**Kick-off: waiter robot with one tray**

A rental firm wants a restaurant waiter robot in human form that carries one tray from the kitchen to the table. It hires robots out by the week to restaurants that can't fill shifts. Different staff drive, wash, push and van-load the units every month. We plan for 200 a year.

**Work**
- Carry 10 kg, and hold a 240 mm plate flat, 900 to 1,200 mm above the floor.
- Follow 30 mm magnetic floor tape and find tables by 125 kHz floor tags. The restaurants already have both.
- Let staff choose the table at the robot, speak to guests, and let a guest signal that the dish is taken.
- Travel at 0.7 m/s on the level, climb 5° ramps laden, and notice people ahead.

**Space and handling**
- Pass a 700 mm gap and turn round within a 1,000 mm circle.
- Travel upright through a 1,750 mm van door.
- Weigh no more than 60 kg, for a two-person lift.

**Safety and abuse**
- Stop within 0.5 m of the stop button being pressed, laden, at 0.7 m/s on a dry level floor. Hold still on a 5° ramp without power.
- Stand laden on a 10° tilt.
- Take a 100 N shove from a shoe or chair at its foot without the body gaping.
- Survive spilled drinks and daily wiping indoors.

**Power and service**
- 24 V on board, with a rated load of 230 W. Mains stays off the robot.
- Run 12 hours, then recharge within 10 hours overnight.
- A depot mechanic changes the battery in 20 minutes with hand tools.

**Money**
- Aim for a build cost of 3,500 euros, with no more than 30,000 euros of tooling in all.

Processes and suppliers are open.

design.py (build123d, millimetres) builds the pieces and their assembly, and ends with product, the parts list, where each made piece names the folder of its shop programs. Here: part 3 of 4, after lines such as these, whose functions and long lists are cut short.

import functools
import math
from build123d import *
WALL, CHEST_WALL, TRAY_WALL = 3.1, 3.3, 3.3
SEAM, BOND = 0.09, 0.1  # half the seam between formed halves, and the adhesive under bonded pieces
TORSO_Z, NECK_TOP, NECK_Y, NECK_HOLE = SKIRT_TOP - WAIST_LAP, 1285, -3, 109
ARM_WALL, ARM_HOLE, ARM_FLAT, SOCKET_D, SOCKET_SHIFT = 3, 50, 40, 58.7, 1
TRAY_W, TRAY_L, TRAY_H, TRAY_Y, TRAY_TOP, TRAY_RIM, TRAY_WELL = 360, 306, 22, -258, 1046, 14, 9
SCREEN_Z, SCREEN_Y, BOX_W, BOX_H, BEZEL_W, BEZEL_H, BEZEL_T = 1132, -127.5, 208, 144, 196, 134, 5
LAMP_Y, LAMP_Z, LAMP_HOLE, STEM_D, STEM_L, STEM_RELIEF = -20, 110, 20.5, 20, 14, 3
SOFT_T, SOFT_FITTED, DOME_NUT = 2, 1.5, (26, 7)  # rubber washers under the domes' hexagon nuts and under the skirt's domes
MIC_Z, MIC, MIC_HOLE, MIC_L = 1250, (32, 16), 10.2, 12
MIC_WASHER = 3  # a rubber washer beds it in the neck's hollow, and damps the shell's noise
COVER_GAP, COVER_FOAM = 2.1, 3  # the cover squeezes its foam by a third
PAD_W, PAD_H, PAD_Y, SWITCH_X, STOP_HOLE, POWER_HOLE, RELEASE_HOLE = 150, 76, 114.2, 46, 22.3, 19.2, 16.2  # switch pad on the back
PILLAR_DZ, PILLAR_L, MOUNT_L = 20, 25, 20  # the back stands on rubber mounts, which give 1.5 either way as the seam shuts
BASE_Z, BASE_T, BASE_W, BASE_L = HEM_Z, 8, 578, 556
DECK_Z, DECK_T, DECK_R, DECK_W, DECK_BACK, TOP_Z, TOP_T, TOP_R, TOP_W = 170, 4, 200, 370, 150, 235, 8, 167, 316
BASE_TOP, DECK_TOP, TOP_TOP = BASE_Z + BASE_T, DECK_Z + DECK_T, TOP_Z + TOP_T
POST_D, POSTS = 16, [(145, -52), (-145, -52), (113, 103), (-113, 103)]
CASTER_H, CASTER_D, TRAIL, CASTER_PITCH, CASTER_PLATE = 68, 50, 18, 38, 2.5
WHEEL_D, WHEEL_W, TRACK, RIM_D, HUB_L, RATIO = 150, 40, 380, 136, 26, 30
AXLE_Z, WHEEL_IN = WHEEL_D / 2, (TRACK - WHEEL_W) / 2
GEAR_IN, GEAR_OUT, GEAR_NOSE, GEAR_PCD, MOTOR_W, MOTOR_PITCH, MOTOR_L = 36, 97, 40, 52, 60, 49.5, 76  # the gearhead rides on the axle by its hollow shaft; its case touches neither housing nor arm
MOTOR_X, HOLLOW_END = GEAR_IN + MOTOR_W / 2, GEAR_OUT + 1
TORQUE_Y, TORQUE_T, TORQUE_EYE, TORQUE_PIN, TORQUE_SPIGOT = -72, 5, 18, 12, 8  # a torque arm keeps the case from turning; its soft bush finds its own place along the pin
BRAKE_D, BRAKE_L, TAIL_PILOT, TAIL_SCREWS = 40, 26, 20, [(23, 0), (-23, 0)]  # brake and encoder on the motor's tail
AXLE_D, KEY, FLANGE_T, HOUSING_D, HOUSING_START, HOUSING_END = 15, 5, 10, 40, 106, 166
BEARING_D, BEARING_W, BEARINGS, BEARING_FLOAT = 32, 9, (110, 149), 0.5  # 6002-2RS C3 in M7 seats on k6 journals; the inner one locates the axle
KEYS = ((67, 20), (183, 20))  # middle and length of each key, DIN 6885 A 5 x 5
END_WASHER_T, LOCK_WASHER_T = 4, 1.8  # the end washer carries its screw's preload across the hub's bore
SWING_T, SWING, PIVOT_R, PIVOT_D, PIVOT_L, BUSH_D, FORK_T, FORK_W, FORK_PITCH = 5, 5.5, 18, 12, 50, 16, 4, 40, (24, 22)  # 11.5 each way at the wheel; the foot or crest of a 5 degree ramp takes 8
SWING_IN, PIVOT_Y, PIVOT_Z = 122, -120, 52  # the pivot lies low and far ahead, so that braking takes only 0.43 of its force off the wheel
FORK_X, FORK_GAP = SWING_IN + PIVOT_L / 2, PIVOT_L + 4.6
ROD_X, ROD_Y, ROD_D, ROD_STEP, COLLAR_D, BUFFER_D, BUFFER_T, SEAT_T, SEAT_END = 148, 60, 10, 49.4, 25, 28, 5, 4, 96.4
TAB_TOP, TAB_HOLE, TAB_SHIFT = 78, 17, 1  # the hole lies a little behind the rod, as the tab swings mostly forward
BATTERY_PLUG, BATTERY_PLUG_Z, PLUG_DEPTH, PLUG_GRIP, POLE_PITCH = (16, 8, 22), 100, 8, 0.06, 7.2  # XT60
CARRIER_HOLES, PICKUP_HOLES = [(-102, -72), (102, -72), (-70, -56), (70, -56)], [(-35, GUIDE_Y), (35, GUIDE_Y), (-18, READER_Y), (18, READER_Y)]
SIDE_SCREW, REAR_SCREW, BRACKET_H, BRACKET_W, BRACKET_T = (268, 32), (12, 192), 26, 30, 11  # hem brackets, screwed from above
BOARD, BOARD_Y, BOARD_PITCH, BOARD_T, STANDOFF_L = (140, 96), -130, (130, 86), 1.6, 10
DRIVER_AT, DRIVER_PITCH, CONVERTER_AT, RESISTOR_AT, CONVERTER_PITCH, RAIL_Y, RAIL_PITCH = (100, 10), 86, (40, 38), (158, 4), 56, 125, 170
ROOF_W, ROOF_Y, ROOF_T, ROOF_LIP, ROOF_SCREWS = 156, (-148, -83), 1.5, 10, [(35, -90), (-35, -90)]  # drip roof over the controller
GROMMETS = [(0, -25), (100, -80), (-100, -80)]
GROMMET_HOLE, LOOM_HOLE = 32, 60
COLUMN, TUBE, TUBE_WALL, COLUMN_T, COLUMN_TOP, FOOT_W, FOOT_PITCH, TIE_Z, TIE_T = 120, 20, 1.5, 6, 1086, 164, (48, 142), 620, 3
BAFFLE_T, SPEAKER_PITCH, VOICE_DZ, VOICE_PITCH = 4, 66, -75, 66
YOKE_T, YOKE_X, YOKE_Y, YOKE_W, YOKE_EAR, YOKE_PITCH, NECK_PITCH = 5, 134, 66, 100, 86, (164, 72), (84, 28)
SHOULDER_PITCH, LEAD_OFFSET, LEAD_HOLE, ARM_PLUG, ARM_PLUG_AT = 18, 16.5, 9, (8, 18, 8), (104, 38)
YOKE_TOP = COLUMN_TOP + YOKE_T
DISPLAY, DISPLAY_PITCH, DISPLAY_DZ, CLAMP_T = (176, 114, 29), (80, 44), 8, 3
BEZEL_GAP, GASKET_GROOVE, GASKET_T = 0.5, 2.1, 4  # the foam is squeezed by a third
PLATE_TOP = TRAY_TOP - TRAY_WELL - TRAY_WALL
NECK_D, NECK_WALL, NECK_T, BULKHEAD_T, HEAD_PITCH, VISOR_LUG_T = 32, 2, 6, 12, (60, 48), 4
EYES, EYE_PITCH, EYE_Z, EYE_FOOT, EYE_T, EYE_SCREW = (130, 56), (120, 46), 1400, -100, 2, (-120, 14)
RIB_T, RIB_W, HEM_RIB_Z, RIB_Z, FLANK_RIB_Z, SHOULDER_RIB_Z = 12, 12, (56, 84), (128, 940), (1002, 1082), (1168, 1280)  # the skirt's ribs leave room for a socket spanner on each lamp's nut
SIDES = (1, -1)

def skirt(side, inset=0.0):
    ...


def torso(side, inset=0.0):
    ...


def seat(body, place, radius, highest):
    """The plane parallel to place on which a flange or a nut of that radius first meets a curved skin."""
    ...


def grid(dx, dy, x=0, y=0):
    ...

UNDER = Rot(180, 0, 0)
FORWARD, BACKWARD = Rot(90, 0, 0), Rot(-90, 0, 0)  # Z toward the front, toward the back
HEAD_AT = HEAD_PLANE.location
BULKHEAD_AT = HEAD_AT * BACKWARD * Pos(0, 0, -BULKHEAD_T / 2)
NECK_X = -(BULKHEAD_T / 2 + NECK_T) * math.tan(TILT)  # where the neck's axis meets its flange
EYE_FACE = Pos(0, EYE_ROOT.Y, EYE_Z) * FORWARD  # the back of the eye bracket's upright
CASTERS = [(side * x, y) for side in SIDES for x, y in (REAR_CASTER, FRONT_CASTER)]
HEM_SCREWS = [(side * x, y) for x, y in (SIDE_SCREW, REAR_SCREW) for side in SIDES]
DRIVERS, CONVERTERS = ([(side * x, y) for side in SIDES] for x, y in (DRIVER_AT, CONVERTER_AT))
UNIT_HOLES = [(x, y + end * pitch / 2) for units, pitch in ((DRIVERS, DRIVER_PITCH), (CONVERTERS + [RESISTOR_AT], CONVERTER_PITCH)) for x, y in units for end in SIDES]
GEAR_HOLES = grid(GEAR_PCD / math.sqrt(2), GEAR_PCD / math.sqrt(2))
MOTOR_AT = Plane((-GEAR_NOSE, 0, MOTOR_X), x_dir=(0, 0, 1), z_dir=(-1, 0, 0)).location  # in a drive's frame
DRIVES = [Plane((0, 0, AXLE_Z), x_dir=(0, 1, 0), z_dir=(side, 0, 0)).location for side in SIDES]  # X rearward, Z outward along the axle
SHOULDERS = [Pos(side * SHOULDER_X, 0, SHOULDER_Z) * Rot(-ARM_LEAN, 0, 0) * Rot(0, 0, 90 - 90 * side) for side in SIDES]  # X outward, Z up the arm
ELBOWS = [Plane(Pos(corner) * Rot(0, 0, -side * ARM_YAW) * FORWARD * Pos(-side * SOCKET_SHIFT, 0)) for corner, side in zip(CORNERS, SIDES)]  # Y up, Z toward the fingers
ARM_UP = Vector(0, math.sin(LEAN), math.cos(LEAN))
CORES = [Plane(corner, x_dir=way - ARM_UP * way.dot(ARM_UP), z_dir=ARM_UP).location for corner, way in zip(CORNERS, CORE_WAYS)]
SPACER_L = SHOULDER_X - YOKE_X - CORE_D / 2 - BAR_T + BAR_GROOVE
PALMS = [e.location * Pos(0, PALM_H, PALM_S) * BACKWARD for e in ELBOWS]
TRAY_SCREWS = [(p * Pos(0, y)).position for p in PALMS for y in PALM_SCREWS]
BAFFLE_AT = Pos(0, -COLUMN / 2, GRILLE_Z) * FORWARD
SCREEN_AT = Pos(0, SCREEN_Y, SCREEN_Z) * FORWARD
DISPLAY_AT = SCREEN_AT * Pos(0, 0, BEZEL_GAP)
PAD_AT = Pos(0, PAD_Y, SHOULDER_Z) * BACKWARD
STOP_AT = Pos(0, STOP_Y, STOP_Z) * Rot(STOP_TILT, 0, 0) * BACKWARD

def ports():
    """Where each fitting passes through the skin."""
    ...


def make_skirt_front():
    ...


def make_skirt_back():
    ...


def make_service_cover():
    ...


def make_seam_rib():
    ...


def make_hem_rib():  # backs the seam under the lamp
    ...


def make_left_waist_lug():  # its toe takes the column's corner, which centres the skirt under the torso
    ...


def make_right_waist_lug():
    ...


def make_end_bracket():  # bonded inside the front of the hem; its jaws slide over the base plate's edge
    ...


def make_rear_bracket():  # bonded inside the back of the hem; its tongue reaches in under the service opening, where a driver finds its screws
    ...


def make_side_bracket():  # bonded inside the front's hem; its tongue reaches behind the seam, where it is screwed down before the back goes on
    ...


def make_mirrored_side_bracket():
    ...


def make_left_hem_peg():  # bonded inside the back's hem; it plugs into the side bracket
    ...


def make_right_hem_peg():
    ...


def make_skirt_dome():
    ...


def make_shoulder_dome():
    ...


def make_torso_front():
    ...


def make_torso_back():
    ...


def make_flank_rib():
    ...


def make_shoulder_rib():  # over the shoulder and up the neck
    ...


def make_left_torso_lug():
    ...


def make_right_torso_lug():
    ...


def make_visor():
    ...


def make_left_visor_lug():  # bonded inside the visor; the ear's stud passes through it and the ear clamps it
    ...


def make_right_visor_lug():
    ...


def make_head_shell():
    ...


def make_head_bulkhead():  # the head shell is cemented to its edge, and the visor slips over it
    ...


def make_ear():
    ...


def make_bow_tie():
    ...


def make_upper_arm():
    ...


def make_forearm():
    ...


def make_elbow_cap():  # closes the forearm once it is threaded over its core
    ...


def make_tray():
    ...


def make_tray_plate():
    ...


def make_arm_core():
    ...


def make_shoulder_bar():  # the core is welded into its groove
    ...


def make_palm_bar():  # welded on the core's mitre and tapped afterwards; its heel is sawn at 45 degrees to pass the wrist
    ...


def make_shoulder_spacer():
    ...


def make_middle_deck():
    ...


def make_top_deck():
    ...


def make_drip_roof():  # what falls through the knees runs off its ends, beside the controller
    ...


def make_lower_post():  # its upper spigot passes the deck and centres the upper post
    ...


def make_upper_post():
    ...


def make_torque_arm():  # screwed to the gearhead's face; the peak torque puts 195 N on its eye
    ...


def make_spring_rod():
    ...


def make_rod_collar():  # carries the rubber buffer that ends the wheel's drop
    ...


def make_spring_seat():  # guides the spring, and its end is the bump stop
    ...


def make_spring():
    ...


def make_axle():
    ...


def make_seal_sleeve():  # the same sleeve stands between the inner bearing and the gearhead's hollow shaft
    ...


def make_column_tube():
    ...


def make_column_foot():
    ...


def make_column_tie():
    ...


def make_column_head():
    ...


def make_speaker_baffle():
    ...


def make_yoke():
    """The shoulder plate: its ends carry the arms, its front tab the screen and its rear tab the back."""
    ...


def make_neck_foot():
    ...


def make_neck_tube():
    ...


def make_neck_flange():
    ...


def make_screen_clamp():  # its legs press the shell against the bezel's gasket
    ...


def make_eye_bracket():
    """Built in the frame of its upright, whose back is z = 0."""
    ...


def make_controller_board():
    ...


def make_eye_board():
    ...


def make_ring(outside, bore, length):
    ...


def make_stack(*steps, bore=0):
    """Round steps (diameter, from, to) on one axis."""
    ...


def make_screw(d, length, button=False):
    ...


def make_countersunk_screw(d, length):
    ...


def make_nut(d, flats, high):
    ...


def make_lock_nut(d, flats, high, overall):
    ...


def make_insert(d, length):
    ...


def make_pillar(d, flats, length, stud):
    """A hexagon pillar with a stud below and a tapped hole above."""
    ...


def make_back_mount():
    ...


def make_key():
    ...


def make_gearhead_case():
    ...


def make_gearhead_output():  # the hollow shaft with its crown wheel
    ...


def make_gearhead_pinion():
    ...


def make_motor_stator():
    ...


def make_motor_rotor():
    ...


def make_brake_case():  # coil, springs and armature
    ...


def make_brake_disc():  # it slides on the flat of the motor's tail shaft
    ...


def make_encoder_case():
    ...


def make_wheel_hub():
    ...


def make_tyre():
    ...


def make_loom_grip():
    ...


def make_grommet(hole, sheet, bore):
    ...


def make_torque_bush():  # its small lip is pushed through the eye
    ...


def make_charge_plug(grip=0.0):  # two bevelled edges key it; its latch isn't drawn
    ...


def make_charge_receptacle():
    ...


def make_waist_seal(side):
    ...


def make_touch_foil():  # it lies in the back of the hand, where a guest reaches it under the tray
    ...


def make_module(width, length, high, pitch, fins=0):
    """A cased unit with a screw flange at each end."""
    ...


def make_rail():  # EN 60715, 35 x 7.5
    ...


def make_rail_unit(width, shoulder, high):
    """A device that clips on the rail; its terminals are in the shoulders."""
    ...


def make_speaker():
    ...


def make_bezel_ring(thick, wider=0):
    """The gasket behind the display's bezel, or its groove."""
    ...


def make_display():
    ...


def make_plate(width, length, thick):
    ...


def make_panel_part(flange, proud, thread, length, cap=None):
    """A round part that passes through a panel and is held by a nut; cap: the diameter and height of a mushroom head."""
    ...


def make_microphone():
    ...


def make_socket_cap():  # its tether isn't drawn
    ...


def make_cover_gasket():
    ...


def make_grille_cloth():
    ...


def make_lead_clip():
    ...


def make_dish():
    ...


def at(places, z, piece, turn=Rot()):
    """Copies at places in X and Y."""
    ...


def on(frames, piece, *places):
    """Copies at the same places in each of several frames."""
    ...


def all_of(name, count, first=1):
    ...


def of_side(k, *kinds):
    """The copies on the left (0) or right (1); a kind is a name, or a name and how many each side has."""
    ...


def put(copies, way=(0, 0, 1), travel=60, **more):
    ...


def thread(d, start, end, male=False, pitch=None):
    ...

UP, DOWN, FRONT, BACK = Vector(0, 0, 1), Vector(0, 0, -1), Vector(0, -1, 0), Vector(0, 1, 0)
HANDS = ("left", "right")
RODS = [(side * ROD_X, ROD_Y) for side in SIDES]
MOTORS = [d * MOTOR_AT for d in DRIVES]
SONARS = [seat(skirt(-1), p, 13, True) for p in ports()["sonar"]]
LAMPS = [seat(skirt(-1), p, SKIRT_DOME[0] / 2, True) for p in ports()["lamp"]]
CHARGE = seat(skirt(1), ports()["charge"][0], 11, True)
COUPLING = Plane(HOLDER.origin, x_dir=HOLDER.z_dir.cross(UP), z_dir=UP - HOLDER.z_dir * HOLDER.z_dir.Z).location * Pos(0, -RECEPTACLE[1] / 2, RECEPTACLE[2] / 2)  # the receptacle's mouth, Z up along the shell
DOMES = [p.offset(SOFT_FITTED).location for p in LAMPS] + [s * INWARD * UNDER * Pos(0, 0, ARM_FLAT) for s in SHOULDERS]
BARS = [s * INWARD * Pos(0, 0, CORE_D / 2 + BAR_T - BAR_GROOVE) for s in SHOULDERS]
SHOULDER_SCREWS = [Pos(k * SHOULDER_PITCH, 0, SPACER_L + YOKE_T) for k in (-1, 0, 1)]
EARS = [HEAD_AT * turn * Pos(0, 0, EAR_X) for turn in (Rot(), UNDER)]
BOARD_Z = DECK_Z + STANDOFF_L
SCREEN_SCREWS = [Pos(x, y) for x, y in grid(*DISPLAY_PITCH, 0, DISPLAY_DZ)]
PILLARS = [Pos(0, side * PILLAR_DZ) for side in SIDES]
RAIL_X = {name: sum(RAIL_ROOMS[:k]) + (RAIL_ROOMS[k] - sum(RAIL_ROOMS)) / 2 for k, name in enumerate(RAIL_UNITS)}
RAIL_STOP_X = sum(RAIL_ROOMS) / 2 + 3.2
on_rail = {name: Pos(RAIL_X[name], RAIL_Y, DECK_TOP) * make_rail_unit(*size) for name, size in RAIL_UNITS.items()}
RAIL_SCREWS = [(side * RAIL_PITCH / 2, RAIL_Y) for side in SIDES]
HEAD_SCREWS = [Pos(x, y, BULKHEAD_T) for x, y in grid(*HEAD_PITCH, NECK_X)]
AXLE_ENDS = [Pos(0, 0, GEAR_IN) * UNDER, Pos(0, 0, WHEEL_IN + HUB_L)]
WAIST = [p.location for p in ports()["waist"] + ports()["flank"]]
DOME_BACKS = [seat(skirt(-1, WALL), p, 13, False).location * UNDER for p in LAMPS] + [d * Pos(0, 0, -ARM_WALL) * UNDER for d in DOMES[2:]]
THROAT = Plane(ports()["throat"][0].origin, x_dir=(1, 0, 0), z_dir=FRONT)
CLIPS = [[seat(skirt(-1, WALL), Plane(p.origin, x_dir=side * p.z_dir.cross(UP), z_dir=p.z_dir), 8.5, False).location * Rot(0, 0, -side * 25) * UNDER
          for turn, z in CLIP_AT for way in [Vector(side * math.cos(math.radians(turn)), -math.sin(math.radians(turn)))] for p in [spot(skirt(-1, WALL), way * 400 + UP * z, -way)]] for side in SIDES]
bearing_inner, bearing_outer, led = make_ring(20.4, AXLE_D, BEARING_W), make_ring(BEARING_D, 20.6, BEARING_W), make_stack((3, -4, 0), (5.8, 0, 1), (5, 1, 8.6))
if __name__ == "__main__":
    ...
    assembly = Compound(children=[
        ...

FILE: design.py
        *on(DRIVES, bearing_inner, *[Pos(0, 0, w) for w in BEARINGS]),  # Bearing inner ring
        *on(DRIVES, make_ring(BEARING_D, 20, 7), Pos(0, 0, HOUSING_END - 7)),  # Lip seal
        *on(DRIVES, make_axle()),  # Axle
        *on(DRIVES, make_seal_sleeve(), Pos(0, 0, BEARINGS[1] + BEARING_W)),  # Seal sleeve
        *on(DRIVES, make_seal_sleeve(), Pos(0, 0, HOLLOW_END)),  # Gearhead spacer
        *on(DRIVES, make_key(), *[Pos(0, 0, middle) for middle, _ in KEYS]),  # Key
        *on(DRIVES, make_wheel_hub(), Pos(0, 0, WHEEL_IN)),  # Wheel hub
        *on(DRIVES, make_tyre(), Pos(0, 0, WHEEL_IN)),  # Tyre
        *on(DRIVES, make_ring(22, 6.6, END_WASHER_T), *AXLE_ENDS),  # End washer
        *on(DRIVES, make_ring(10.8, 6.5, LOCK_WASHER_T), *[end * Pos(0, 0, END_WASHER_T) for end in AXLE_ENDS]),  # Lock washer
        *on(DRIVES, make_screw(6, 16), *[end * Pos(0, 0, END_WASHER_T + LOCK_WASHER_T) for end in AXLE_ENDS]),  # End screw
        *on(DRIVES, make_gearhead_case()),  # Gearhead case
        *on(DRIVES, make_gearhead_output()),  # Gearhead output
        *on(MOTORS, make_gearhead_pinion()),  # Gearhead pinion
        *on(DRIVES, make_torque_arm(), Pos(0, 0, GEAR_OUT)),  # Torque arm
        *on(DRIVES, make_torque_bush(), Pos(TORQUE_Y, 0, GEAR_OUT)),  # Torque bush
        *on(DRIVES, make_screw(6, 16, True), *[Pos(x, y, GEAR_OUT + TORQUE_T) for x, y in GEAR_HOLES]),  # Gearhead screw
        *on(MOTORS, make_motor_stator()),  # Motor stator
        *on(MOTORS, make_motor_rotor()),  # Motor rotor
        *on(MOTORS, make_screw(5, 16), *[Pos(x, y, 6) for x, y in grid(MOTOR_PITCH, MOTOR_PITCH)]),  # Motor screw
        *on(MOTORS, make_brake_case(), Pos(0, 0, MOTOR_L)),  # Brake case
        *on(MOTORS, make_brake_disc(), Pos(0, 0, MOTOR_L)),  # Brake disc
        *on(MOTORS, make_encoder_case(), Pos(0, 0, MOTOR_L + BRAKE_L)),  # Encoder case
        *on(MOTORS, make_ring(28, 6, 6), Pos(0, 0, MOTOR_L + BRAKE_L + 5)),  # Encoder disc
        *on(MOTORS, make_screw(3, 35, True), *[Pos(x, y, MOTOR_L + BRAKE_L + 2) for x, y in TAIL_SCREWS]),  # Encoder screw
        *at(RODS, BASE_TOP, make_spring_rod()),  # Spring rod
        *at(RODS, BASE_TOP, make_rod_collar()),  # Rod collar
        *at(RODS, ROD_STEP, make_ring(BUFFER_D, ROD_D - 0.4, BUFFER_T)),  # Buffer
        *at(RODS, TAB_TOP, make_spring()),  # Spring
        *at(RODS, DECK_Z, make_spring_seat()),  # Spring seat
        *at(RODS, BASE_Z - 1.6, make_ring(12, 6.4, 1.6)),  # Rod washer
        *at(RODS, BASE_Z - 1.6, make_screw(6, 16, True), UNDER),  # Rod foot screw
        *at(RODS, DECK_TOP, make_screw(6, 12, True)),  # Rod top screw
        *at(POSTS, BASE_TOP, make_lower_post()),  # Lower post
        *[copy for z in (BASE_Z - 1.6, TOP_TOP) for copy in at(POSTS, z, make_ring(16, 8.4, 1.6))],  # Post washer
        *at(POSTS, BASE_Z - 1.6, make_screw(8, 25, True), UNDER),  # Post screw
        Pos(0, 0, DECK_Z) * make_middle_deck(),  # Middle deck-1
        *at(GROMMETS, DECK_Z, make_grommet(GROMMET_HOLE, DECK_T, GROMMET_HOLE - 5)),  # Grommet
        *at(grid(*BOARD_PITCH, 0, BOARD_Y), DECK_Z, make_ring(4.2, 3, STANDOFF_L)),  # Board standoff
        Pos(0, BOARD_Y, BOARD_Z) * make_controller_board(),  # Controller board-1
        *at(grid(*BOARD_PITCH, 0, BOARD_Y), BOARD_Z + BOARD_T, make_screw(3, 6, True)),  # Board screw
        *at(DRIVERS, DECK_TOP, make_module(60, 74, 28, DRIVER_PITCH, 7)),  # Motor driver
        Pos(*CONVERTERS[0], DECK_TOP) * make_module(32, 44, 18, CONVERTER_PITCH, 3),  # Converter 12 V-1
        Pos(*CONVERTERS[1], DECK_TOP) * make_module(32, 44, 18, CONVERTER_PITCH, 3),  # Converter 5 V-1
        Pos(*RESISTOR_AT, DECK_TOP) * make_module(18, 44, 16, CONVERTER_PITCH, 2),  # Precharge resistor-1
        *at(UNIT_HOLES, DECK_TOP + 2, make_screw(4, 6, True)),  # Unit screw
        Pos(0, RAIL_Y, DECK_TOP) * make_rail(),  # Rail-1
        *at(RAIL_SCREWS, DECK_TOP + 1, make_ring(9, 4.3, 0.8)),  # Rail washer
        *at(RAIL_SCREWS, DECK_TOP + 1.8, make_screw(4, 6, True)),  # Rail screw
        *at([(side * RAIL_STOP_X, RAIL_Y) for side in SIDES], DECK_TOP, make_rail_unit(6, 28, 34)),  # Rail stop
        on_rail["Fuse holder"],  # Fuse holder-1
        on_rail["Breaker"],  # Breaker-1
        on_rail["Logic fuse"],  # Logic fuse-1
        on_rail["Bus fuse"],  # Bus fuse-1
        on_rail["Charge fuse"],  # Charge fuse-1
        on_rail["Charge diode"],  # Charge diode-1
        on_rail["Relay"],  # Relay-1
        on_rail["Terminal block"],  # Terminal block-1
        *at(POSTS, DECK_TOP, make_upper_post()),  # Upper post
        Pos(0, 0, TOP_Z) * make_top_deck(),  # Top deck-1
        *at(POSTS, TOP_TOP + 1.6, make_screw(8, 90)),  # Deck screw
        Pos(0, 0, TOP_TOP) * make_drip_roof(),  # Drip roof-1
        *at(ROOF_SCREWS, TOP_TOP + ROOF_T, make_screw(4, 8, True)),  # Roof screw
        Pos(0, 0, TOP_TOP) * make_column_foot(),  # Column foot-1
        *at(grid(*FOOT_PITCH), TOP_TOP + COLUMN_T, make_screw(8, 25)),  # Column screw
        *at(grid(*FOOT_PITCH), TOP_Z, make_lock_nut(8, 13, 6.8, 9.2), UNDER),  # Column nut
        Pos(0, 0, TOP_Z) * make_grommet(LOOM_HOLE, TOP_T + COLUMN_T, LOOM_HOLE - 6),  # Loom grommet-1
        *at(grid(COLUMN - TUBE, COLUMN - TUBE), TOP_TOP + COLUMN_T, make_column_tube()),  # Column tube
        Pos(0, 0, TIE_Z) * make_column_tie(),  # Column tie-1
        Pos(0, 0, TIE_Z) * make_loom_grip(),  # Loom grip-1
        Pos(0, 0, COLUMN_TOP - COLUMN_T) * make_column_head(),  # Column head-1
        BAFFLE_AT * make_speaker_baffle(),  # Speaker baffle-1
        BAFFLE_AT * Pos(0, 0, BAFFLE_T) * make_speaker(),  # Speaker-1
        BAFFLE_AT * Pos(0, VOICE_DZ, BAFFLE_T) * Rot(0, 0, 90) * make_module(40, 54, 12, VOICE_PITCH),  # Voice module-1
        *on([BAFFLE_AT], make_screw(4, 6, True), *[Pos(x, y, BAFFLE_T + 2) for x, y in grid(SPEAKER_PITCH, SPEAKER_PITCH) + [(side * VOICE_PITCH / 2, VOICE_DZ) for side in SIDES]]),  # Baffle screw
        Pos() * make_skirt_front(),  # Skirt front-1
        Pos() * make_skirt_back(),  # Skirt back-1
        *on([Rot(), Rot(0, 0, 180)], make_seam_rib(), FORWARD * Pos(0, 0, -RIB_T / 2)),  # Seam rib
        *on([Rot(), Rot(0, 0, 180)], make_hem_rib(), FORWARD * Pos(0, 0, -RIB_T / 2)),  # Hem rib
        Pos() * make_waist_seal(-1),  # Front waist seal-1
        Pos() * make_waist_seal(1),  # Back waist seal-1
        Pos() * make_end_bracket(),  # End bracket-1
        Pos() * make_rear_bracket(),  # Rear bracket-1
        Pos() * make_side_bracket(),  # Side bracket-1
        Pos() * make_mirrored_side_bracket(),  # Mirrored side bracket-1
        Pos() * make_left_hem_peg(),  # Left hem peg-1
        Pos() * make_right_hem_peg(),  # Right hem peg-1
        Pos() * make_left_waist_lug(),  # Left waist lug-1
        Pos() * make_right_waist_lug(),  # Right waist lug-1
        *on(WAIST, make_insert(3, 6), Pos(0, 0, -WALL - 2 * BOND)),  # Waist insert
        *on(WAIST, make_countersunk_screw(3, 8), Pos(0, 0, -0.1)),  # Waist screw
        *at(HEM_SCREWS, BASE_TOP + BRACKET_T, make_ring(15, 5.3, 1.2)),  # Hem washer
        *at(HEM_SCREWS, BASE_TOP + BRACKET_T + 1.2, make_screw(5, 20)),  # Hem screw
        Pos() * make_grille_cloth(),  # Grille cloth-1
        *on(CLIPS[0] + CLIPS[1], make_lead_clip()),  # Lead clip
        *on([p.location for p in SONARS], make_panel_part(26, 2, 22, 22), Pos(0, 0, 2.3)),  # Sonar
        *on([p.location for p in SONARS], make_ring(26, 22, 3), Pos(0, 0, -0.7)),  # Sonar gasket
        *on([seat(skirt(-1, WALL), p, 14, False).location for p in SONARS], make_ring(28, 22, 5), UNDER),  # Sonar nut
        *on(DOMES[:2], make_skirt_dome()),  # Skirt dome
        *on(DOMES[2:], make_shoulder_dome()),  # Shoulder dome
        *on(DOME_BACKS + [p.location for p in LAMPS], make_ring(26, STEM_D, SOFT_T), Pos(0, 0, SOFT_FITTED - SOFT_T)),  # Dome washer
        *on(DOME_BACKS, make_nut(STEM_D, *DOME_NUT), Pos(0, 0, SOFT_FITTED)),  # Dome nut
        *on(DOMES, led, Pos(0, 0, -STEM_L - 1)),  # Dome lamp
        CHARGE.location * Pos(0, 0, 1.4) * make_panel_part(22, 4, 16, 16),  # Charging socket-1
        CHARGE.location * Pos(0, 0, -0.6) * make_ring(22, 16, 2),  # Socket gasket-1
        CHARGE.location * Pos(0, 0, 1.4) * make_socket_cap(),  # Socket cap-1
        seat(skirt(1, WALL), CHARGE, 11, False).location * UNDER * make_nut(16, 19, 3),  # Socket nut-1
        COUPLING * make_charge_receptacle(),  # Charge receptacle-1
        COUPLING * Pos(0, 0, -PLUG_DEPTH) * make_charge_plug(),  # Charge plug-1
        ports()["cover"] * make_service_cover(),  # Service cover-1
        ports()["cover"] * make_cover_gasket(),  # Cover gasket-1
        *on([p.location for p in ports()["hatch"]], make_ring(6, 4, 10), Pos(0, 0, -10.1)),  # Cover nut
        *on([seat(skirt(1, -COVER_GAP - WALL), p, 3.8, True).location for p in ports()["hatch"]], make_screw(4, 12, True)),  # Cover screw
        Pos() * make_yoke(),  # Yoke-1
        *at(grid(*YOKE_PITCH), YOKE_TOP, make_screw(6, 12)),  # Yoke screw
        *on(BARS, make_stack((LEAD_HOLE + 1.5, -1.5, 0), (LEAD_HOLE, 0, YOKE_T), (LEAD_HOLE + 3, YOKE_T, YOKE_T + 1.5), bore=6.5), *[Pos(0, side * LEAD_OFFSET, SPACER_L) for side in SIDES]),  # Lead grommet
        *at(grid(2 * ARM_PLUG_AT[0], 2 * ARM_PLUG_AT[1]), YOKE_TOP, make_plate(*ARM_PLUG)),  # Arm plug
        *on(CORES, make_arm_core()),  # Arm core
        *on(BARS, make_shoulder_bar(), Rot(0, 0, 90)),  # Shoulder bar
        *on(PALMS, make_palm_bar(), Pos(0, 0, -ARM_WALL)),  # Palm bar
        *on(BARS, make_shoulder_spacer()),  # Shoulder spacer
        *on(BARS, make_ring(12, 6.4, 1.6), *SHOULDER_SCREWS),  # Shoulder washer
        *on(BARS, make_screw(6, 45), *[p * Pos(0, 0, 1.6) for p in SHOULDER_SCREWS]),  # Shoulder screw
        *on(SHOULDERS, make_upper_arm()),  # Upper arm
        *on([e.location for e in ELBOWS], make_forearm()),  # Forearm
        *on([e.location for e in ELBOWS], make_elbow_cap()),  # Elbow cap
        *on([e.location for e in ELBOWS], make_touch_foil()),  # Touch sensor
        Pos(0, TRAY_Y, PLATE_TOP) * make_tray_plate(),  # Tray plate-1
        *at([(p.X, p.Y) for p in TRAY_SCREWS], PLATE_TOP - 0.1, make_countersunk_screw(5, 16)),  # Tray screw
        Pos(0, TRAY_Y, TRAY_TOP) * make_tray(),  # Tray-1
        Pos(-38, TRAY_Y - 28, TRAY_TOP - TRAY_WELL) * make_dish(),  # Dish-1
        Pos() * make_torso_front(),  # Torso front-1

        *on([Rot(), Rot(0, 0, 180)], make_flank_rib(), FORWARD * Pos(0, 0, -RIB_T / 2)),  # Flank rib
        *on([Rot(), Rot(0, 0, 180)], make_shoulder_rib(), FORWARD * Pos(0, 0, -RIB_T / 2)),  # Shoulder rib
        Pos() * make_left_torso_lug(),  # Left torso lug-1
        Pos() * make_right_torso_lug(),  # Right torso lug-1
        THROAT.location * Pos(0, 0, MIC_WASHER) * make_microphone(),  # Microphone-1
        THROAT.location * make_ring(14, 10, MIC_WASHER),  # Microphone washer-1
        seat(torso(-1, CHEST_WALL), THROAT, 7, False).location * UNDER * make_ring(14, 10, 4),  # Microphone nut-1
        DISPLAY_AT * make_display(),  # Display-1
        DISPLAY_AT * Pos(0, 0, GASKET_GROOVE - GASKET_T) * make_bezel_ring(GASKET_T),  # Display gasket-1
        DISPLAY_AT * Pos(0, 0, BEZEL_T - 2) * make_plate(154, 90, 1.5),  # Display glass-1
        DISPLAY_AT * Pos(0, DISPLAY_DZ, -DISPLAY[2]) * make_screen_clamp(),  # Screen clamp-1
        *on([DISPLAY_AT * Pos(0, 0, -DISPLAY[2] - CLAMP_T)], make_pillar(4, 7, 30, 8), *[p * UNDER for p in SCREEN_SCREWS]),  # Screen pillar
        *on([SCREEN_AT * Pos(0, 0, SCREEN_Y + YOKE_Y - YOKE_T)], make_screw(4, 12), *[p * UNDER for p in SCREEN_SCREWS]),  # Screen screw
        Pos() * make_torso_back(),  # Torso back-1
        *on([PAD_AT * Pos(0, 0, YOKE_Y - PAD_Y)], make_pillar(5, 8, PILLAR_L, 6), *PILLARS),  # Back pillar
        *on([PAD_AT * Pos(0, 0, YOKE_Y + PILLAR_L - PAD_Y)], make_back_mount(), *PILLARS),  # Back mount
        *on([PAD_AT], make_ring(15, 5.3, 1.2), *PILLARS),  # Back washer
        *on([PAD_AT * Pos(0, 0, 1.2)], make_screw(5, 10, True), *PILLARS),  # Back screw
        STOP_AT * make_panel_part(30, 6, 22, 40, (40, 12)),  # Stop button-1
        STOP_AT * Pos(0, 0, -WALL - BOND) * UNDER * make_ring(29, 22, 6),  # Stop button nut-1
        PAD_AT * Pos(SWITCH_X, 0) * make_panel_part(22, 2, 19, 36),  # Power switch-1
        PAD_AT * Pos(SWITCH_X, 0, -WALL - BOND) * UNDER * make_nut(19, 22, 3),  # Power switch nut-1
        PAD_AT * Pos(-SWITCH_X, 0) * make_panel_part(19, 2, 16, 30),  # Release button-1
        PAD_AT * Pos(-SWITCH_X, 0, -WALL - BOND) * UNDER * make_nut(16, 19, 3),  # Release button nut-1
        Pos(0, NECK_Y, YOKE_TOP) * make_neck_foot(),  # Neck foot-1
        *at(grid(*NECK_PITCH, 0, NECK_Y), YOKE_TOP + NECK_T, make_screw(5, 12)),  # Neck screw
        Pos(0, NECK_Y, YOKE_TOP + NECK_T) * make_neck_tube(),  # Neck tube-1
        BULKHEAD_AT * Pos(NECK_X, 0, -NECK_T) * make_neck_flange(),  # Neck flange-1
        BULKHEAD_AT * make_head_bulkhead(),  # Head bulkhead-1
        *on([BULKHEAD_AT], make_ring(15, 5.3, 1.2), *HEAD_SCREWS),  # Head washer
        *on([BULKHEAD_AT * Pos(0, 0, 1.2)], make_screw(5, 20, True), *HEAD_SCREWS),  # Head screw
        HEAD_AT * make_head_shell(),  # Head shell-1
        HEAD_AT * make_visor(),  # Visor-1
        HEAD_AT * make_left_visor_lug(),  # Left visor lug-1
        HEAD_AT * make_right_visor_lug(),  # Right visor lug-1
        EYE_FACE * make_eye_bracket(),  # Eye bracket-1
        *on([BULKHEAD_AT], make_insert(4, 6), *[Pos(EYE_SCREW[0], side * EYE_SCREW[1], BULKHEAD_T) for side in SIDES]),  # Eye insert
        *on([BULKHEAD_AT], make_screw(4, 8, True), *[Pos(EYE_SCREW[0], side * EYE_SCREW[1], BULKHEAD_T + EYE_T) for side in SIDES]),  # Eye screw
        *on([EYE_FACE], make_ring(4.2, 3, STANDOFF_L), *[Pos(x, y) for x, y in grid(*EYE_PITCH)]),  # Eye standoff
        EYE_FACE * Pos(0, 0, STANDOFF_L) * make_eye_board(),  # Eye board-1
        *on([EYE_FACE], make_screw(3, 6, True), *[Pos(x, y, STANDOFF_L + BOARD_T) for x, y in grid(*EYE_PITCH)]),  # Eye board screw
        *on(EARS, make_ear()),  # Ear
        *on(EARS, make_insert(5, 8), UNDER),  # Ear insert
        *on(EARS, make_insert(5, 8), Pos(0, 0, -VISOR_LUG_T)),  # Bulkhead insert
        *on(EARS, make_stack((5, -20, 0)), Pos(0, 0, 8)),  # Ear stud
        Pos() * make_bow_tie(),  # Bow tie-1
    ])

    # ------------------------------------------------------------ pieces
    WHITE, ZINC, POWDER, ALU = "white paint", "zinc steel", "dark grey paint", "aluminium"
    MADE = {("ABS", WHITE): "Skirt front, Skirt back, Service cover, Torso front, Torso back, Head shell, Ear", ("PA6", WHITE): "Upper arm, Forearm", ("PA12", "#1c46d2 paint"): "Elbow cap",
            ("ABS", "#e9e5dc plastic"): "Tray, Seam rib, Hem rib, Flank rib, Shoulder rib, Head bulkhead", ("PA12", "grey plastic"): "End bracket, Rear bracket, Side bracket, Mirrored side bracket, Left hem peg, Right hem peg, Left waist lug, Right waist lug, Left torso lug, Right torso lug, Left visor lug, Right visor lug",
            ("acrylic", "#0c0e16 plastic"): "Visor", ("acrylic", "#e0521e plastic"): "Skirt dome, Shoulder dome",
            ("acetal (POM)", "black plastic"): "Sensor carrier, Spring seat", ("spring steel", "blackened steel"): "Spring", ("FR4", "green plastic"): "Controller board, Eye board",
            ("aluminium 6061-T6", ALU): "Middle deck, Top deck, Tray plate, Bearing housing, Shoulder spacer", ("aluminium 5052-H32", ALU): "Eye bracket, Drip roof",
            ("mild steel S235", ZINC): "Base plate, Caster bridge, Battery angle, Pivot fork, Left swing arm, Right swing arm, Pivot tube, Torque pin, Torque arm, Screen clamp", ("free-cutting steel 11SMnPb30", ZINC): "Lower post, Upper post, Spring rod, Rod collar",
            ("mild steel S235", POWDER): "Column tube, Column foot, Column tie, Column head, Speaker baffle, Yoke, Neck foot, Neck tube, Neck flange, Arm core, Shoulder bar, Palm bar",
            ("steel C45", "blackened steel"): "Axle, Pivot pin", ("stainless steel 303", "stainless steel"): "Seal sleeve, Gearhead spacer"}
    STANDARD = {"Bridge screw": "ISO7380 M6x10", "Caster screw": "ISO7380 M5x14", "Caster nut": "ISO7040 M5", "Carrier screw": "ISO7380 M4x10", "Angle screw": "ISO7380 M5x10", "Fork screw": "ISO7380 M6x12", "Pivot clip": "DIN6799 9",
                "End screw": "ISO4762 M6x16", "Housing screw": "ISO4762 M6x16", "Gearhead screw": "ISO7380 M6x16", "Motor screw": "ISO4762 M5x16", "Encoder screw": "ISO7045 M3x35",
                "Rod foot screw": "ISO7380 M6x16", "Rod top screw": "ISO7380 M6x12", "Post screw": "ISO7380 M8x25", "Board standoff": "STANDOFF M3x10", "Board screw": "ISO7045 M3x6", "Unit screw": "ISO7380 M4x6",
                "Rail washer": "ISO7089 M4", "Rail screw": "ISO7380 M4x6", "Deck screw": "ISO4762 M8x90", "Column screw": "ISO4762 M8x25", "Column nut": "ISO7040 M8", "Baffle screw": "ISO7380 M4x6", "Hem screw": "ISO4762 M5x20",
                "Rod washer": "ISO7089 M6", "Post washer": "ISO7089 M8", "Roof screw": "ISO7380 M4x8", "Dome lamp": "LED 5", "Cover screw": "ISO7380 M4x12", "Yoke screw": "ISO4762 M6x12", "Shoulder washer": "ISO7089 M6", "Shoulder screw": "ISO4762 M6x45", "Tray screw": "ISO10642 M5x16",
                "Screen screw": "ISO4762 M4x12", "Back screw": "ISO7380 M5x10", "Neck screw": "ISO4762 M5x12", "Head screw": "ISO7380 M5x20", "Eye insert": "INSERT M4x6", "Eye screw": "ISO7380 M4x8", "Eye standoff": "STANDOFF M3x10",
                "Eye board screw": "ISO7045 M3x6", "Ear insert": "INSERT M5x8", "Bulkhead insert": "INSERT M5x8", "Ear stud": "ROD M5x20", "Waist insert": "INSERT M3x6", "Waist screw": "ISO10642 M3x8"}
    CASTER, GEARHEAD, MOTOR = "swivel caster 50 mm, polyurethane wheel, ball race, 40 kg", "right-angle hypoid gearbox 30:1, 15 mm hollow shaft, 15 N m", "brushless motor 24 V 100 W 3000 rpm 0.32 N m with Hall sensors"
    ENCODER, PANEL, WIDE_WASHER = "incremental encoder kit 100 lines 5 V, 6 mm bore", "7 inch serial touch display 12 V 4 W, 800 x 480", "large washer ISO 7093, 5.3 x 15 x 1.2"
    BRAKE, WHEEL = "spring-applied motor brake 0.1 N m, released by 24 V 5 W", "drive wheel 150 x 40, polyurethane cast on an aluminium centre, 15 H7 bore with keyway"
    BEARING, FOAM_STRIP = "ball bearing 6002-2RS C3, 15 x 32 x 9", "self-adhesive closed-cell foam strip 7 x 3"
    UNITS = {  # bought as, finish, material, grams, threads
        "Caster plate": (CASTER, ZINC, "steel", 65), "Caster fork": (CASTER, ZINC, "steel", 75), "Caster wheel": (CASTER, "grey plastic", "TPU", 50),
        "Guide sensor": ("magnetic guide sensor, 16 points, RS-485, 12 V 0.7 W", "black plastic", "ABS", 90, [thread(4, (x, 0, 0), (x, 0, -8)) for x, _ in PICKUP_HOLES[:2]]),
        "Tag reader": ("RFID tag reader 125 kHz, RS-485, 12 V 0.6 W", "black plastic", "ABS", 45, [thread(4, (x, 0, 0), (x, 0, -8)) for x, _ in PICKUP_HOLES[2:]]),
        "Battery": ("LiFePO4 battery pack 24 V 20 Ah with 30 A protection board, thermistor and XT60 socket", "#2a62b8 plastic", "PVC", 5000), "Battery plug": ("keyed plug XT60, 30 A", "yellow plastic", "PA6 V0", 6),
        "Battery strap": ("webbing strap 25 mm with cam buckle", "black fabric", "fabric", 35),
        "Pivot bush": ("flanged bronze bush 12 x 16 x 15, flange 22 x 2", "bronze", "phosphor bronze", 15), "Lip seal": ("radial shaft seal 20 x 32 x 7", "black rubber", "rubber NBR", 6),
        "Key": ("parallel key DIN 6885 A 5 x 5 x 20", "steel", "steel C45", 4), "End washer": ("shaft end washer 6.6 x 22 x 4", ZINC, "steel", 11), "Lock washer": ("wedge-lock washer pair M6, 6.5 x 10.8 x 1.8", ZINC, "steel", 1),
        "Back washer": (WIDE_WASHER, ZINC, "steel", 1.5), "Head washer": (WIDE_WASHER, ZINC, "steel", 1.5), "Buffer": ("rubber buffer ring 28 x 9.6 x 5", "black rubber", "rubber NR", 3),
        "Bearing outer ring": (BEARING, "steel", "bearing steel 100Cr6", 21), "Bearing inner ring": (BEARING, "steel", "bearing steel 100Cr6", 10),
        "Bearing circlip": ("internal circlip DIN 472, 32 x 1.2", "blackened steel", "spring steel", 2), "Torque bush": ("rubber grommet bush, 80 Shore A, 12 bore, for an 18 mm hole in 5 mm plate", "black rubber", "rubber NBR", 2),
        "Gearhead case": (GEARHEAD, ALU, "aluminium A380", 950, [thread(6, (x, y, GEAR_OUT), (x, y, GEAR_OUT - 13)) for x, y in GEAR_HOLES] + [thread(5, *[(MOTOR_AT * Pos(x, y, z)).position for z in (0, -12)]) for x, y in grid(MOTOR_PITCH, MOTOR_PITCH)]),
        "Gearhead output": (GEARHEAD, "steel", "steel", 240), "Gearhead pinion": (GEARHEAD, "steel", "steel", 30),
        "Motor stator": (MOTOR, "black paint", "aluminium 6063-T6", 780, [thread(3, (x, 0, MOTOR_L), (x, 0, MOTOR_L - 8)) for x, _ in TAIL_SCREWS]), "Motor rotor": (MOTOR, "steel", "steel", 270),
        "Encoder case": (ENCODER, "black plastic", "PC", 22), "Encoder disc": (ENCODER, ALU, "aluminium 6061-T6", 6), "Grommet": ("rubber grommet for a 32 mm hole in 4 mm sheet", "black rubber", "rubber EPDM", 3),
        "Loom grommet": ("rubber grommet for a 60 mm hole in a 14 mm wall", "black rubber", "rubber EPDM", 14), "Loom grip": ("split multi-cable grommet with strain relief for a 60 mm hole", "black rubber", "rubber EPDM", 35),
        "Motor driver": ("brushless motor driver 24 V 10 A, 20 A peak, with electric braking, enable input and a current limit set to 10 A", "black paint", "aluminium 6063-T6", 220),
        "Converter 12 V": ("DC-DC converter 24 V to 12 V 3 A, non-isolated, common minus", ALU, "aluminium A380", 60), "Converter 5 V": ("DC-DC converter 24 V to 5 V 3 A, non-isolated, common minus", ALU, "aluminium A380", 60), "Rail": ("mounting rail EN 60715 35 x 7.5, 186 long", ZINC, "steel", 65),
        "Fuse holder": ("rail fuse holder 10 x 38 with 25 A fuse", "white plastic", "PA6 V0", 70), "Breaker": ("DC circuit breaker 20 A, one pole, for the rail", "white plastic", "PA6 V0", 110),
        "Logic fuse": ("rail fuse terminal 5 x 20 with 2.5 A slow fuse", "black plastic", "PA6 V0", 20), "Rail stop": ("end clamp for the rail", "grey plastic", "PA6 V0", 8), "Precharge resistor": ("aluminium-housed resistor 10 ohm 50 W", ALU, "aluminium 6063-T6", 30),
        "Relay": ("rail power relay 25 A, one make contact, coil 24 V 1 W", "grey plastic", "PA6 V0", 120), "Terminal block": ("rail terminal block, seven poles of four push-in clamps, three bridges, 32 A", "grey plastic", "PA6 V0", 105),
        "Speaker": ("loudspeaker 3 inch 4 ohm 10 W", "black plastic", "steel", 280), "Voice module": ("serial voice module with amplifier, microphone input and busy output 12 V 5 W", "black plastic", "ABS", 35),
        "Sonar": ("ultrasonic obstacle sensor M22 with plug, 5 V 0.1 W, 0.2 to 3 m", "black plastic", "ABS", 18, [thread(22, (0, 0, 0), (0, 0, -22), True, 1.5)]), "Sonar nut": ("ring nut M22 x 1.5", "black plastic", "PA6", 2, [thread(22, (0, 0, 0), (0, 0, 5), False, 1.5)]),
        "Charging socket": ("charging socket GX16, three poles, 29 V 5 A", "chrome", "zinc", 14, [thread(16, (0, 0, 0), (0, 0, -16), True, 1)]), "Socket nut": ("panel nut M16 x 1", "chrome", "brass C360", 3, [thread(16, (0, 0, 0), (0, 0, 3), False, 1)]),
        "Lead grommet": ("split rubber grommet for a 9 mm hole in 5 mm sheet", "black rubber", "rubber EPDM", 0.4), "Arm plug": ("keyed in-line plug pair, 1.25 mm pitch, in a self-adhesive holder", "white plastic", "PA6", 1),
        "Socket gasket": ("rubber sealing washer 16 x 22 x 2", "black rubber", "rubber EPDM", 1), "Cover nut": ("knurled flush rivet nut M4, 6 x 10", ZINC, "steel", 1, [thread(4, (0, 0, 10), (0, 0, 0))]), "Touch sensor": ("self-adhesive capacitive touch foil with its chip, 5 V 0.01 W", "green plastic", "PET", 2),
        "Display": (PANEL, "#0e0e10 plastic", "ABS", 620, [thread(4, (x, y, -DISPLAY[2]), (x, y, 8 - DISPLAY[2])) for x, y in grid(*DISPLAY_PITCH, 0, DISPLAY_DZ)]), "Display glass": (PANEL, "#444c4a plastic", "glass", 50),
        "Display gasket": ("closed-cell foam gasket for the display, 4 thick", "black foam", "foam", 2),
        "Screen pillar": ("hexagon pillar M4 x 30, stud and socket", "brass", "brass C360", 10, [thread(4, (0, 0, 0), (0, 0, -8), True), thread(4, (0, 0, 30), (0, 0, 18))]),
        "Back pillar": ("hexagon pillar M5 x 25, stud and socket", "brass", "brass C360", 11, [thread(5, (0, 0, 0), (0, 0, -6), True), thread(5, (0, 0, PILLAR_L), (0, 0, PILLAR_L - 12))]),
        "Back mount": ("rubber-metal mount 15 x 20, M5 stud and socket", "black rubber", "rubber NR", 9, [thread(5, (0, 0, 0), (0, 0, -10), True), thread(5, (0, 0, MOUNT_L), (0, 0, MOUNT_L - 7))]),
        "Wheel hub": (WHEEL, ALU, "aluminium 6061-T6", 890), "Tyre": (WHEEL, "#c8641e plastic", "TPU", 135), "Brake case": (BRAKE, ZINC, "steel", 200), "Brake disc": (BRAKE, "grey plastic", "steel", 15),
        "Fork dowel": ("slotted spring pin ISO 8752, 3 x 12", "blackened steel", "spring steel", 0.4), "Hem washer": (WIDE_WASHER, ZINC, "steel", 1.5), "Lead clip": ("self-adhesive cable clip 12 x 12", "white plastic", "PA6", 0.5),
        "Charge fuse": ("rail fuse terminal 5 x 20 with 5 A fuse", "black plastic", "PA6 V0", 20), "Charge diode": ("rail blocking diode, Schottky, 60 V 10 A", "green plastic", "PA6 V0", 45),
        "Bus fuse": ("rail fuse terminal 5 x 20 with 0.8 A slow fuse, two outgoing clamps", "black plastic", "PA6 V0", 20),
        "Charge plug": ("keyed latching plug, three poles, 4.2 mm pitch, 9 A", "white plastic", "PA6 V0", 3), "Charge receptacle": ("keyed receptacle, three poles, 4.2 mm pitch, 9 A, in a bonded holder with strain relief", "white plastic", "PA6 V0", 4),
        "Front waist seal": (f"{FOAM_STRIP}, 310 long", "grey foam", "foam", 1), "Back waist seal": (f"{FOAM_STRIP}, 345 long", "grey foam", "foam", 1),
        "Socket cap": ("rubber cap for a GX16 socket, on a tether", "black rubber", "rubber EPDM", 2), "Sonar gasket": ("rubber sealing washer 22 x 26 x 3", "black rubber", "rubber EPDM", 0.6),
        "Cover gasket": ("self-adhesive closed-cell foam gasket, 3 thick", "black foam", "foam", 4), "Grille cloth": ("self-adhesive water-repellent acoustic mesh, 104 across", "black fabric", "fabric", 2),
        "Dome washer": ("rubber sealing washer 20 x 26 x 2", "black rubber", "rubber EPDM", 0.5), "Dome nut": ("hexagon lock nut M20 x 1.5, 26 across flats", "black plastic", "PA6", 2, [thread(STEM_D, (0, 0, 0), (0, 0, DOME_NUT[1]))]),
        "Microphone washer": ("rubber damping washer 10 x 14 x 3", "black rubber", "rubber EPDM", 0.3),
        "Microphone": ("panel microphone, electret, M10 stem, with plug", "black plastic", "ABS", 5, [thread(10, (0, 0, 0), (0, 0, -MIC_L), True, 1)]), "Microphone nut": ("ring nut M10 x 1", "black plastic", "PA6", 0.4, [thread(10, (0, 0, 0), (0, 0, 4), False, 1)]),
        "Release button": ("momentary push button 16 mm, normally open, plug-on terminals, 24 V 3 A", "stainless steel", "stainless steel 304", 15, [thread(16, (0, 0, 0), (0, 0, -30), True, 1)]),
        "Release button nut": ("panel nut M16 x 1", "chrome", "brass C360", 3, [thread(16, (0, 0, 0), (0, 0, 3), False, 1)]),
        "Stop button": ("emergency stop button 22 mm, latching, normally closed, plug-on terminals, 24 V 3 A", "red plastic", "PA6 V0", 45, [thread(22, (0, 0, 0), (0, 0, -40), True, 1)]), "Stop button nut": ("ring nut M22 x 1", "black plastic", "PA6", 2, [thread(22, (0, 0, 0), (0, 0, 6), False, 1)]),
        "Power switch": ("latching push switch 19 mm, plug-on terminals, 24 V 5 A", "stainless steel", "stainless steel 304", 25, [thread(19, (0, 0, 0), (0, 0, -36), True, 1)]), "Power switch nut": ("panel nut M19 x 1", "chrome", "brass C360", 3, [thread(19, (0, 0, 0), (0, 0, 3), False, 1)]),
        "Bow tie": ("satin bow tie on a neck band", "#d8285a fabric", "fabric", 20), "Dish": ("melamine dish 220 mm", "#16181a plastic", "melamine", 190)}
    pieces = {name: {"folder": name.lower().replace(" ", "_"), "material": material, "finish": finish} for (material, finish), names in MADE.items() for name in names.split(", ")}
    pieces |= {name: {"bought": size} for name, size in STANDARD.items()}
    pieces |= {name: dict(zip(("bought", "finish", "material", "grams", "threads"), facts)) for name, facts in UNITS.items()}
    pieces["Dish"]["prop"] = True
    pieces["Bearing circlip"]["flexible"] = True
    pieces["Gearhead spacer"]["folder"] = "seal_sleeve"
    for name in ("Skirt dome", "Shoulder dome"):
        pieces[name]["threads"] = [thread(STEM_D, (0, 0, -STEM_RELIEF), (0, 0, -STEM_L), True)]

    # ------------------------------------------------------------ what moves, and what holds
    SWINGS = ["Left swing arm-1", "Right swing arm-1"]
    bodies, joints, stops, couples, springs, drives = {"frame": []}, [], [], [], [], []
    FRONT_BRACKETS, BACK_BRACKETS = ["End bracket-1", "Side bracket-1", "Mirrored side bracket-1"], ["Rear bracket-1", "Left hem peg-1", "Right hem peg-1"]
    SKIRT_RIBS = all_of("Seam rib", 2) + all_of("Hem rib", 2)
    TORSO_RIBS, TORSO_LUGS = all_of("Flank rib", 2) + all_of("Shoulder rib", 2), ["Left torso lug-1", "Right torso lug-1"]
    WAIST_LUGS, VISOR_LUGS = (["Left waist lug-1", "Right waist lug-1"], ["Left visor lug-1", "Right visor lug-1"])
    joins = [["Head shell-1", "Head bulkhead-1", "glue"], ["Dish-1", "Tray-1", "rests"], ["Bow tie-1", "Torso front-1", "tie"], ["Neck tube-1", "Neck foot-1", "weld"], ["Neck tube-1", "Neck flange-1", "weld"]]  # all welds are MIG
    joins += [["Tray-1", "Tray plate-1", "rests"]]  # its rim hangs over the plate's edge; it lifts off for washing
    joins += [[piece, shell, "glue"] for shell, some in (("Skirt front-1", SKIRT_RIBS + FRONT_BRACKETS + WAIST_LUGS + all_of("Lead clip", 8) + ["Grille cloth-1", "Front waist seal-1"]),
                                                         ("Skirt back-1", BACK_BRACKETS + ["Cover gasket-1", "Back waist seal-1", "Charge receptacle-1"]),
                                                         ("Torso front-1", TORSO_RIBS + TORSO_LUGS), ("Visor-1", VISOR_LUGS), ("Yoke-1", all_of("Arm plug", 4))) for piece in some]
    joins += [[tube, plate, "weld"] for tube in all_of("Column tube", 4) for plate in ("Column foot-1", "Column tie-1", "Column head-1")] + [[f"Column tube-{k}", "Speaker baffle-1", "weld"] for k in (2, 4)]
    inserts = [*zip(all_of("Waist insert", 4), WAIST_LUGS + TORSO_LUGS), *zip(all_of("Ear insert", 2), all_of("Ear", 2)), *[(copy, "Head bulkhead-1") for copy in all_of("Eye insert", 2) + all_of("Bulkhead insert", 2)]]
    joins += [[insert, seat_in, "press"] for insert, seat_in in inserts]  # knurled and melted in hot; the knurl isn't drawn
    joins += [[copy, seat_in, "press"] for name, seat_in in (("Board standoff", "Middle deck-1"), ("Eye standoff", "Eye bracket-1")) for copy in all_of(name, 4)]  # self-clinching
    joins += [[nut, "Skirt back-1", "crimp"] for nut in all_of("Cover nut", 4)]  # set with a rivet-nut tool; the bulge behind the shell isn't drawn
    joins += [["Battery plug-1", "Battery-1", "press"], ["Charge plug-1", "Charge receptacle-1", "press"]]  # held by their sprung contacts, and pulled by hand
    joins += [["Socket cap-1", "Charging socket-1", "press"]] + [[dowel, "Base plate-1", "press"] for dowel in all_of("Fork dowel", 4)]
    joins += [[lamp, dome, "glue"] for lamp, dome in zip(all_of("Dome lamp", 4), all_of("Skirt dome", 2) + all_of("Shoulder dome", 2))]
    joins += [[unit, "Rail-1", "snap"] for unit in [f"{name}-1" for name in RAIL_X] + all_of("Rail stop", 2)]
    joins += [[strap, "Battery-1", "tie"] for strap in all_of("Battery strap", 2)]  # drawn tight by cam buckles, which aren't drawn
    for k, (side, hand) in enumerate(zip(SIDES, HANDS)):
        n, swing, wheel, rotor, spring = k + 1, f"{hand} swing", f"{hand} wheel", f"{hand} rotor", f"{hand} suspension"
        bodies[swing] = [SWINGS[k], *of_side(k, "Pivot tube", ("Pivot bush", 2), "Torque pin", "Bearing housing", ("Housing screw", 4), ("Bearing outer ring", 2), "Bearing circlip", "Lip seal",
                                             "Torque arm", "Torque bush", "Gearhead case", ("Gearhead screw", 4), "Motor stator", ("Motor screw", 4), "Brake case", "Encoder case", ("Encoder screw", 2))]
        bodies[wheel] = of_side(k, "Axle", ("Bearing inner ring", 2), "Seal sleeve", "Gearhead spacer", ("Key", 2), "Wheel hub", "Tyre", ("End washer", 2), ("Lock washer", 2), ("End screw", 2), "Gearhead output")
        bodies[rotor] = of_side(k, "Motor rotor", "Gearhead pinion", "Brake disc", "Encoder disc")
        joints += [{"name": spring, "type": "hinge", "on": "frame", "moves": swing, "at": [side * FORK_X, PIVOT_Y, PIVOT_Z], "axis": [1, 0, 0], "range": [-SWING, SWING], "holds_by": "load"},  # the floor moves it against the spring
                   {"name": wheel, "type": "hinge", "on": swing, "moves": wheel, "at": [side * TRACK / 2, 0, AXLE_Z], "axis": [1, 0, 0]},
                   {"name": rotor, "type": "hinge", "on": swing, "moves": rotor, "at": list(MOTORS[k].position), "axis": [0, 1, 0]}]
        stops += [{"joint": spring, "at": SWING, "between": [SWINGS[k], f"Spring seat-{n}"]}, {"joint": spring, "at": -SWING, "between": [SWINGS[k], f"Buffer-{n}"]}]
        couples.append({"follows": rotor, "drive": wheel, "ratio": side * RATIO, "between": [f"Gearhead pinion-{n}", f"Gearhead output-{n}"], "unit": True})
        springs.append({"copy": f"Spring-{n}", "from": ["frame", [*RODS[k], DECK_Z - SEAT_T]], "to": [swing, [*RODS[k], TAB_TOP]]})
        drives.append({"joint": wheel, "by": [f"Motor stator-{n}", f"Motor rotor-{n}"], "rated": 7, "peak": 14, "speed": 600, "brake": True})  # 0.32 N m x 30 x 0.75; 100 rpm is 0.78 m/s
        joins += [[f"Pivot tube-{n}", SWINGS[k], "weld"], [f"Lip seal-{n}", f"Bearing housing-{n}", "press"], [f"Encoder disc-{n}", f"Motor rotor-{n}", "press"], [f"Pivot clip-{n}", f"Pivot pin-{n}", "snap"], [f"Buffer-{n}", f"Spring rod-{n}", "press"],
                  [f"Torque pin-{n}", SWINGS[k], "weld"], [f"Torque bush-{n}", f"Torque pin-{n}", "press"], [f"Torque bush-{n}", f"Torque arm-{n}", "press"], [f"Bearing circlip-{n}", f"Bearing housing-{n}", "snap"],
                  [f"Shoulder bar-{n}", f"Arm core-{n}", "weld"], [f"Palm bar-{n}", f"Arm core-{n}", "weld"], [f"Upper arm-{n}", f"Shoulder spacer-{n}", "glue"], [f"Upper arm-{n}", f"Forearm-{n}", "glue"],
                  [f"Elbow cap-{n}", f"Forearm-{n}", "glue"], [f"Touch sensor-{n}", f"Forearm-{n}", "glue"]]  # nylon is primed first
        joins += [[copy, f"{seat_in}-{n}", "press"] for name, seat_in in (("Pivot bush", "Pivot tube"), ("Bearing outer ring", "Bearing housing"), ("Bearing inner ring", "Axle")) for copy in of_side(k, (name, 2))]
    for n, (x, y) in enumerate(CASTERS, 1):
        bodies |= {f"caster fork {n}": [f"Caster fork-{n}"], f"caster wheel {n}": [f"Caster wheel-{n}"]}
        joints += [{"name": f"swivel {n}", "type": "hinge", "on": "frame", "moves": f"caster fork {n}", "at": [x, y, CASTER_H - 8], "axis": [0, 0, 1]},
                   {"name": f"caster {n}", "type": "hinge", "on": f"caster fork {n}", "moves": f"caster wheel {n}", "at": [x, y + TRAIL, CASTER_D / 2], "axis": [1, 0, 0]}]

    # ------------------------------------------------------------ order of assembly
    # Every screw of the chassis, the drives and the shoulders that has no lock nut or lock washer is set with medium thread lock; so is each ear stud in its ear.
    AXLE_FIXINGS = ("End washer", "Lock washer", "End screw")

    def drive_steps(k):
        n, out = k + 1, Vector(SIDES[k], 0, 0)
        bush_in, bush_out = of_side(k, ("Pivot bush", 2))
        bearing_in, bearing_out = zip(of_side(k, ("Bearing outer ring", 2)), of_side(k, ("Bearing inner ring", 2)))
        return [{"group": f"spindle {n}", "steps": [{"put": [f"Bearing housing-{n}"]}, put(list(bearing_in), -out, 20), put(f"Bearing circlip-{n}", -out, 20), put(f"Axle-{n}", out, 140), put(list(bearing_out), out),
                                                    put(f"Seal sleeve-{n}", out), put(f"Lip seal-{n}", out), put(f"Gearhead spacer-{n}", -out, 80), put(of_side(k, ("Key", 2)), BACK, 40)]},
                {"group": f"gearhead {n}", "steps": [{"put": [f"Torque arm-{n}"]}, put(f"Torque bush-{n}", out, 20), put(of_side(k, "Gearhead case", "Gearhead output", "Gearhead pinion"), -out, 20), put(of_side(k, ("Gearhead screw", 4)), out, 30)]},
                {"group": f"drive {n}", "steps": [{"put": [SWINGS[k]]}, put(f"Pivot tube-{n}", out), put(f"Torque pin-{n}", -out, 20), put(bush_in, -out, 30), put(bush_out, out, 30), put(f"@spindle {n}", -out, 100),
                                                  put(of_side(k, ("Housing screw", 4)), out, 90), put(f"@gearhead {n}", -out, 80), *[put(f"{name}-{2 * k + 1}", -out, 30) for name in AXLE_FIXINGS],
                                                  put(of_side(k, "Motor stator", "Motor rotor"), FRONT, 120), put(of_side(k, ("Motor screw", 4)), FRONT, 120), put(of_side(k, "Brake case", "Brake disc"), FRONT, 50),
                                                  put(of_side(k, "Encoder case", "Encoder disc"), FRONT, 30), put(of_side(k, ("Encoder screw", 2)), FRONT, 60)]}]

    def wheel_steps(k):
        n, out = k + 1, Vector(SIDES[k], 0, 0)
        return [{"put": of_side(k, "Wheel hub", "Tyre"), "path": [list(out * (HUB_L + 2)), [0, 0, 170]]}, *[put(f"{name}-{2 * n}", out, 40) for name in AXLE_FIXINGS]]

    def lug_groups(lugs, places, first):
        return [{"group": f"lug {n}", "steps": [{"put": [lug]}, put(f"Waist insert-{n}", p.z_dir, 20)]} for n, (lug, p) in enumerate(zip(lugs, places), first)]

    def arm_steps(k):
        n, out, hand = k + 1, Vector(SIDES[k], 0, 0), ELBOWS[k]
        return [{"group": f"sleeve {n}", "steps": [{"put": [f"Upper arm-{n}"]}, put(f"Shoulder dome-{n}", out, 30), put(f"Dome washer-{n + 2}", -out, 100), put(f"Dome nut-{n + 2}", -out, 100), put(f"Dome lamp-{n + 2}", -out, 100)]},
                {"group": f"arm {n}", "steps": [{"put": [f"Arm core-{n}"]}, put(f"Shoulder bar-{n}", -out, 30), put(f"Palm bar-{n}", UP, 30), {"put": [f"Forearm-{n}"], "path": [list(hand.z_dir * ahead + UP * rise) for ahead, rise in ((60, 31.5), (36, 24.5), (190, 114))]},
                                                put(f"Elbow cap-{n}", -hand.z_dir), put(f"@sleeve {n}", ARM_UP, 280), put(f"Shoulder spacer-{n}", -out, 40), put(f"Touch sensor-{n}", UP, 40)]}]

    order = [{"put": ["Base plate-1"]}]
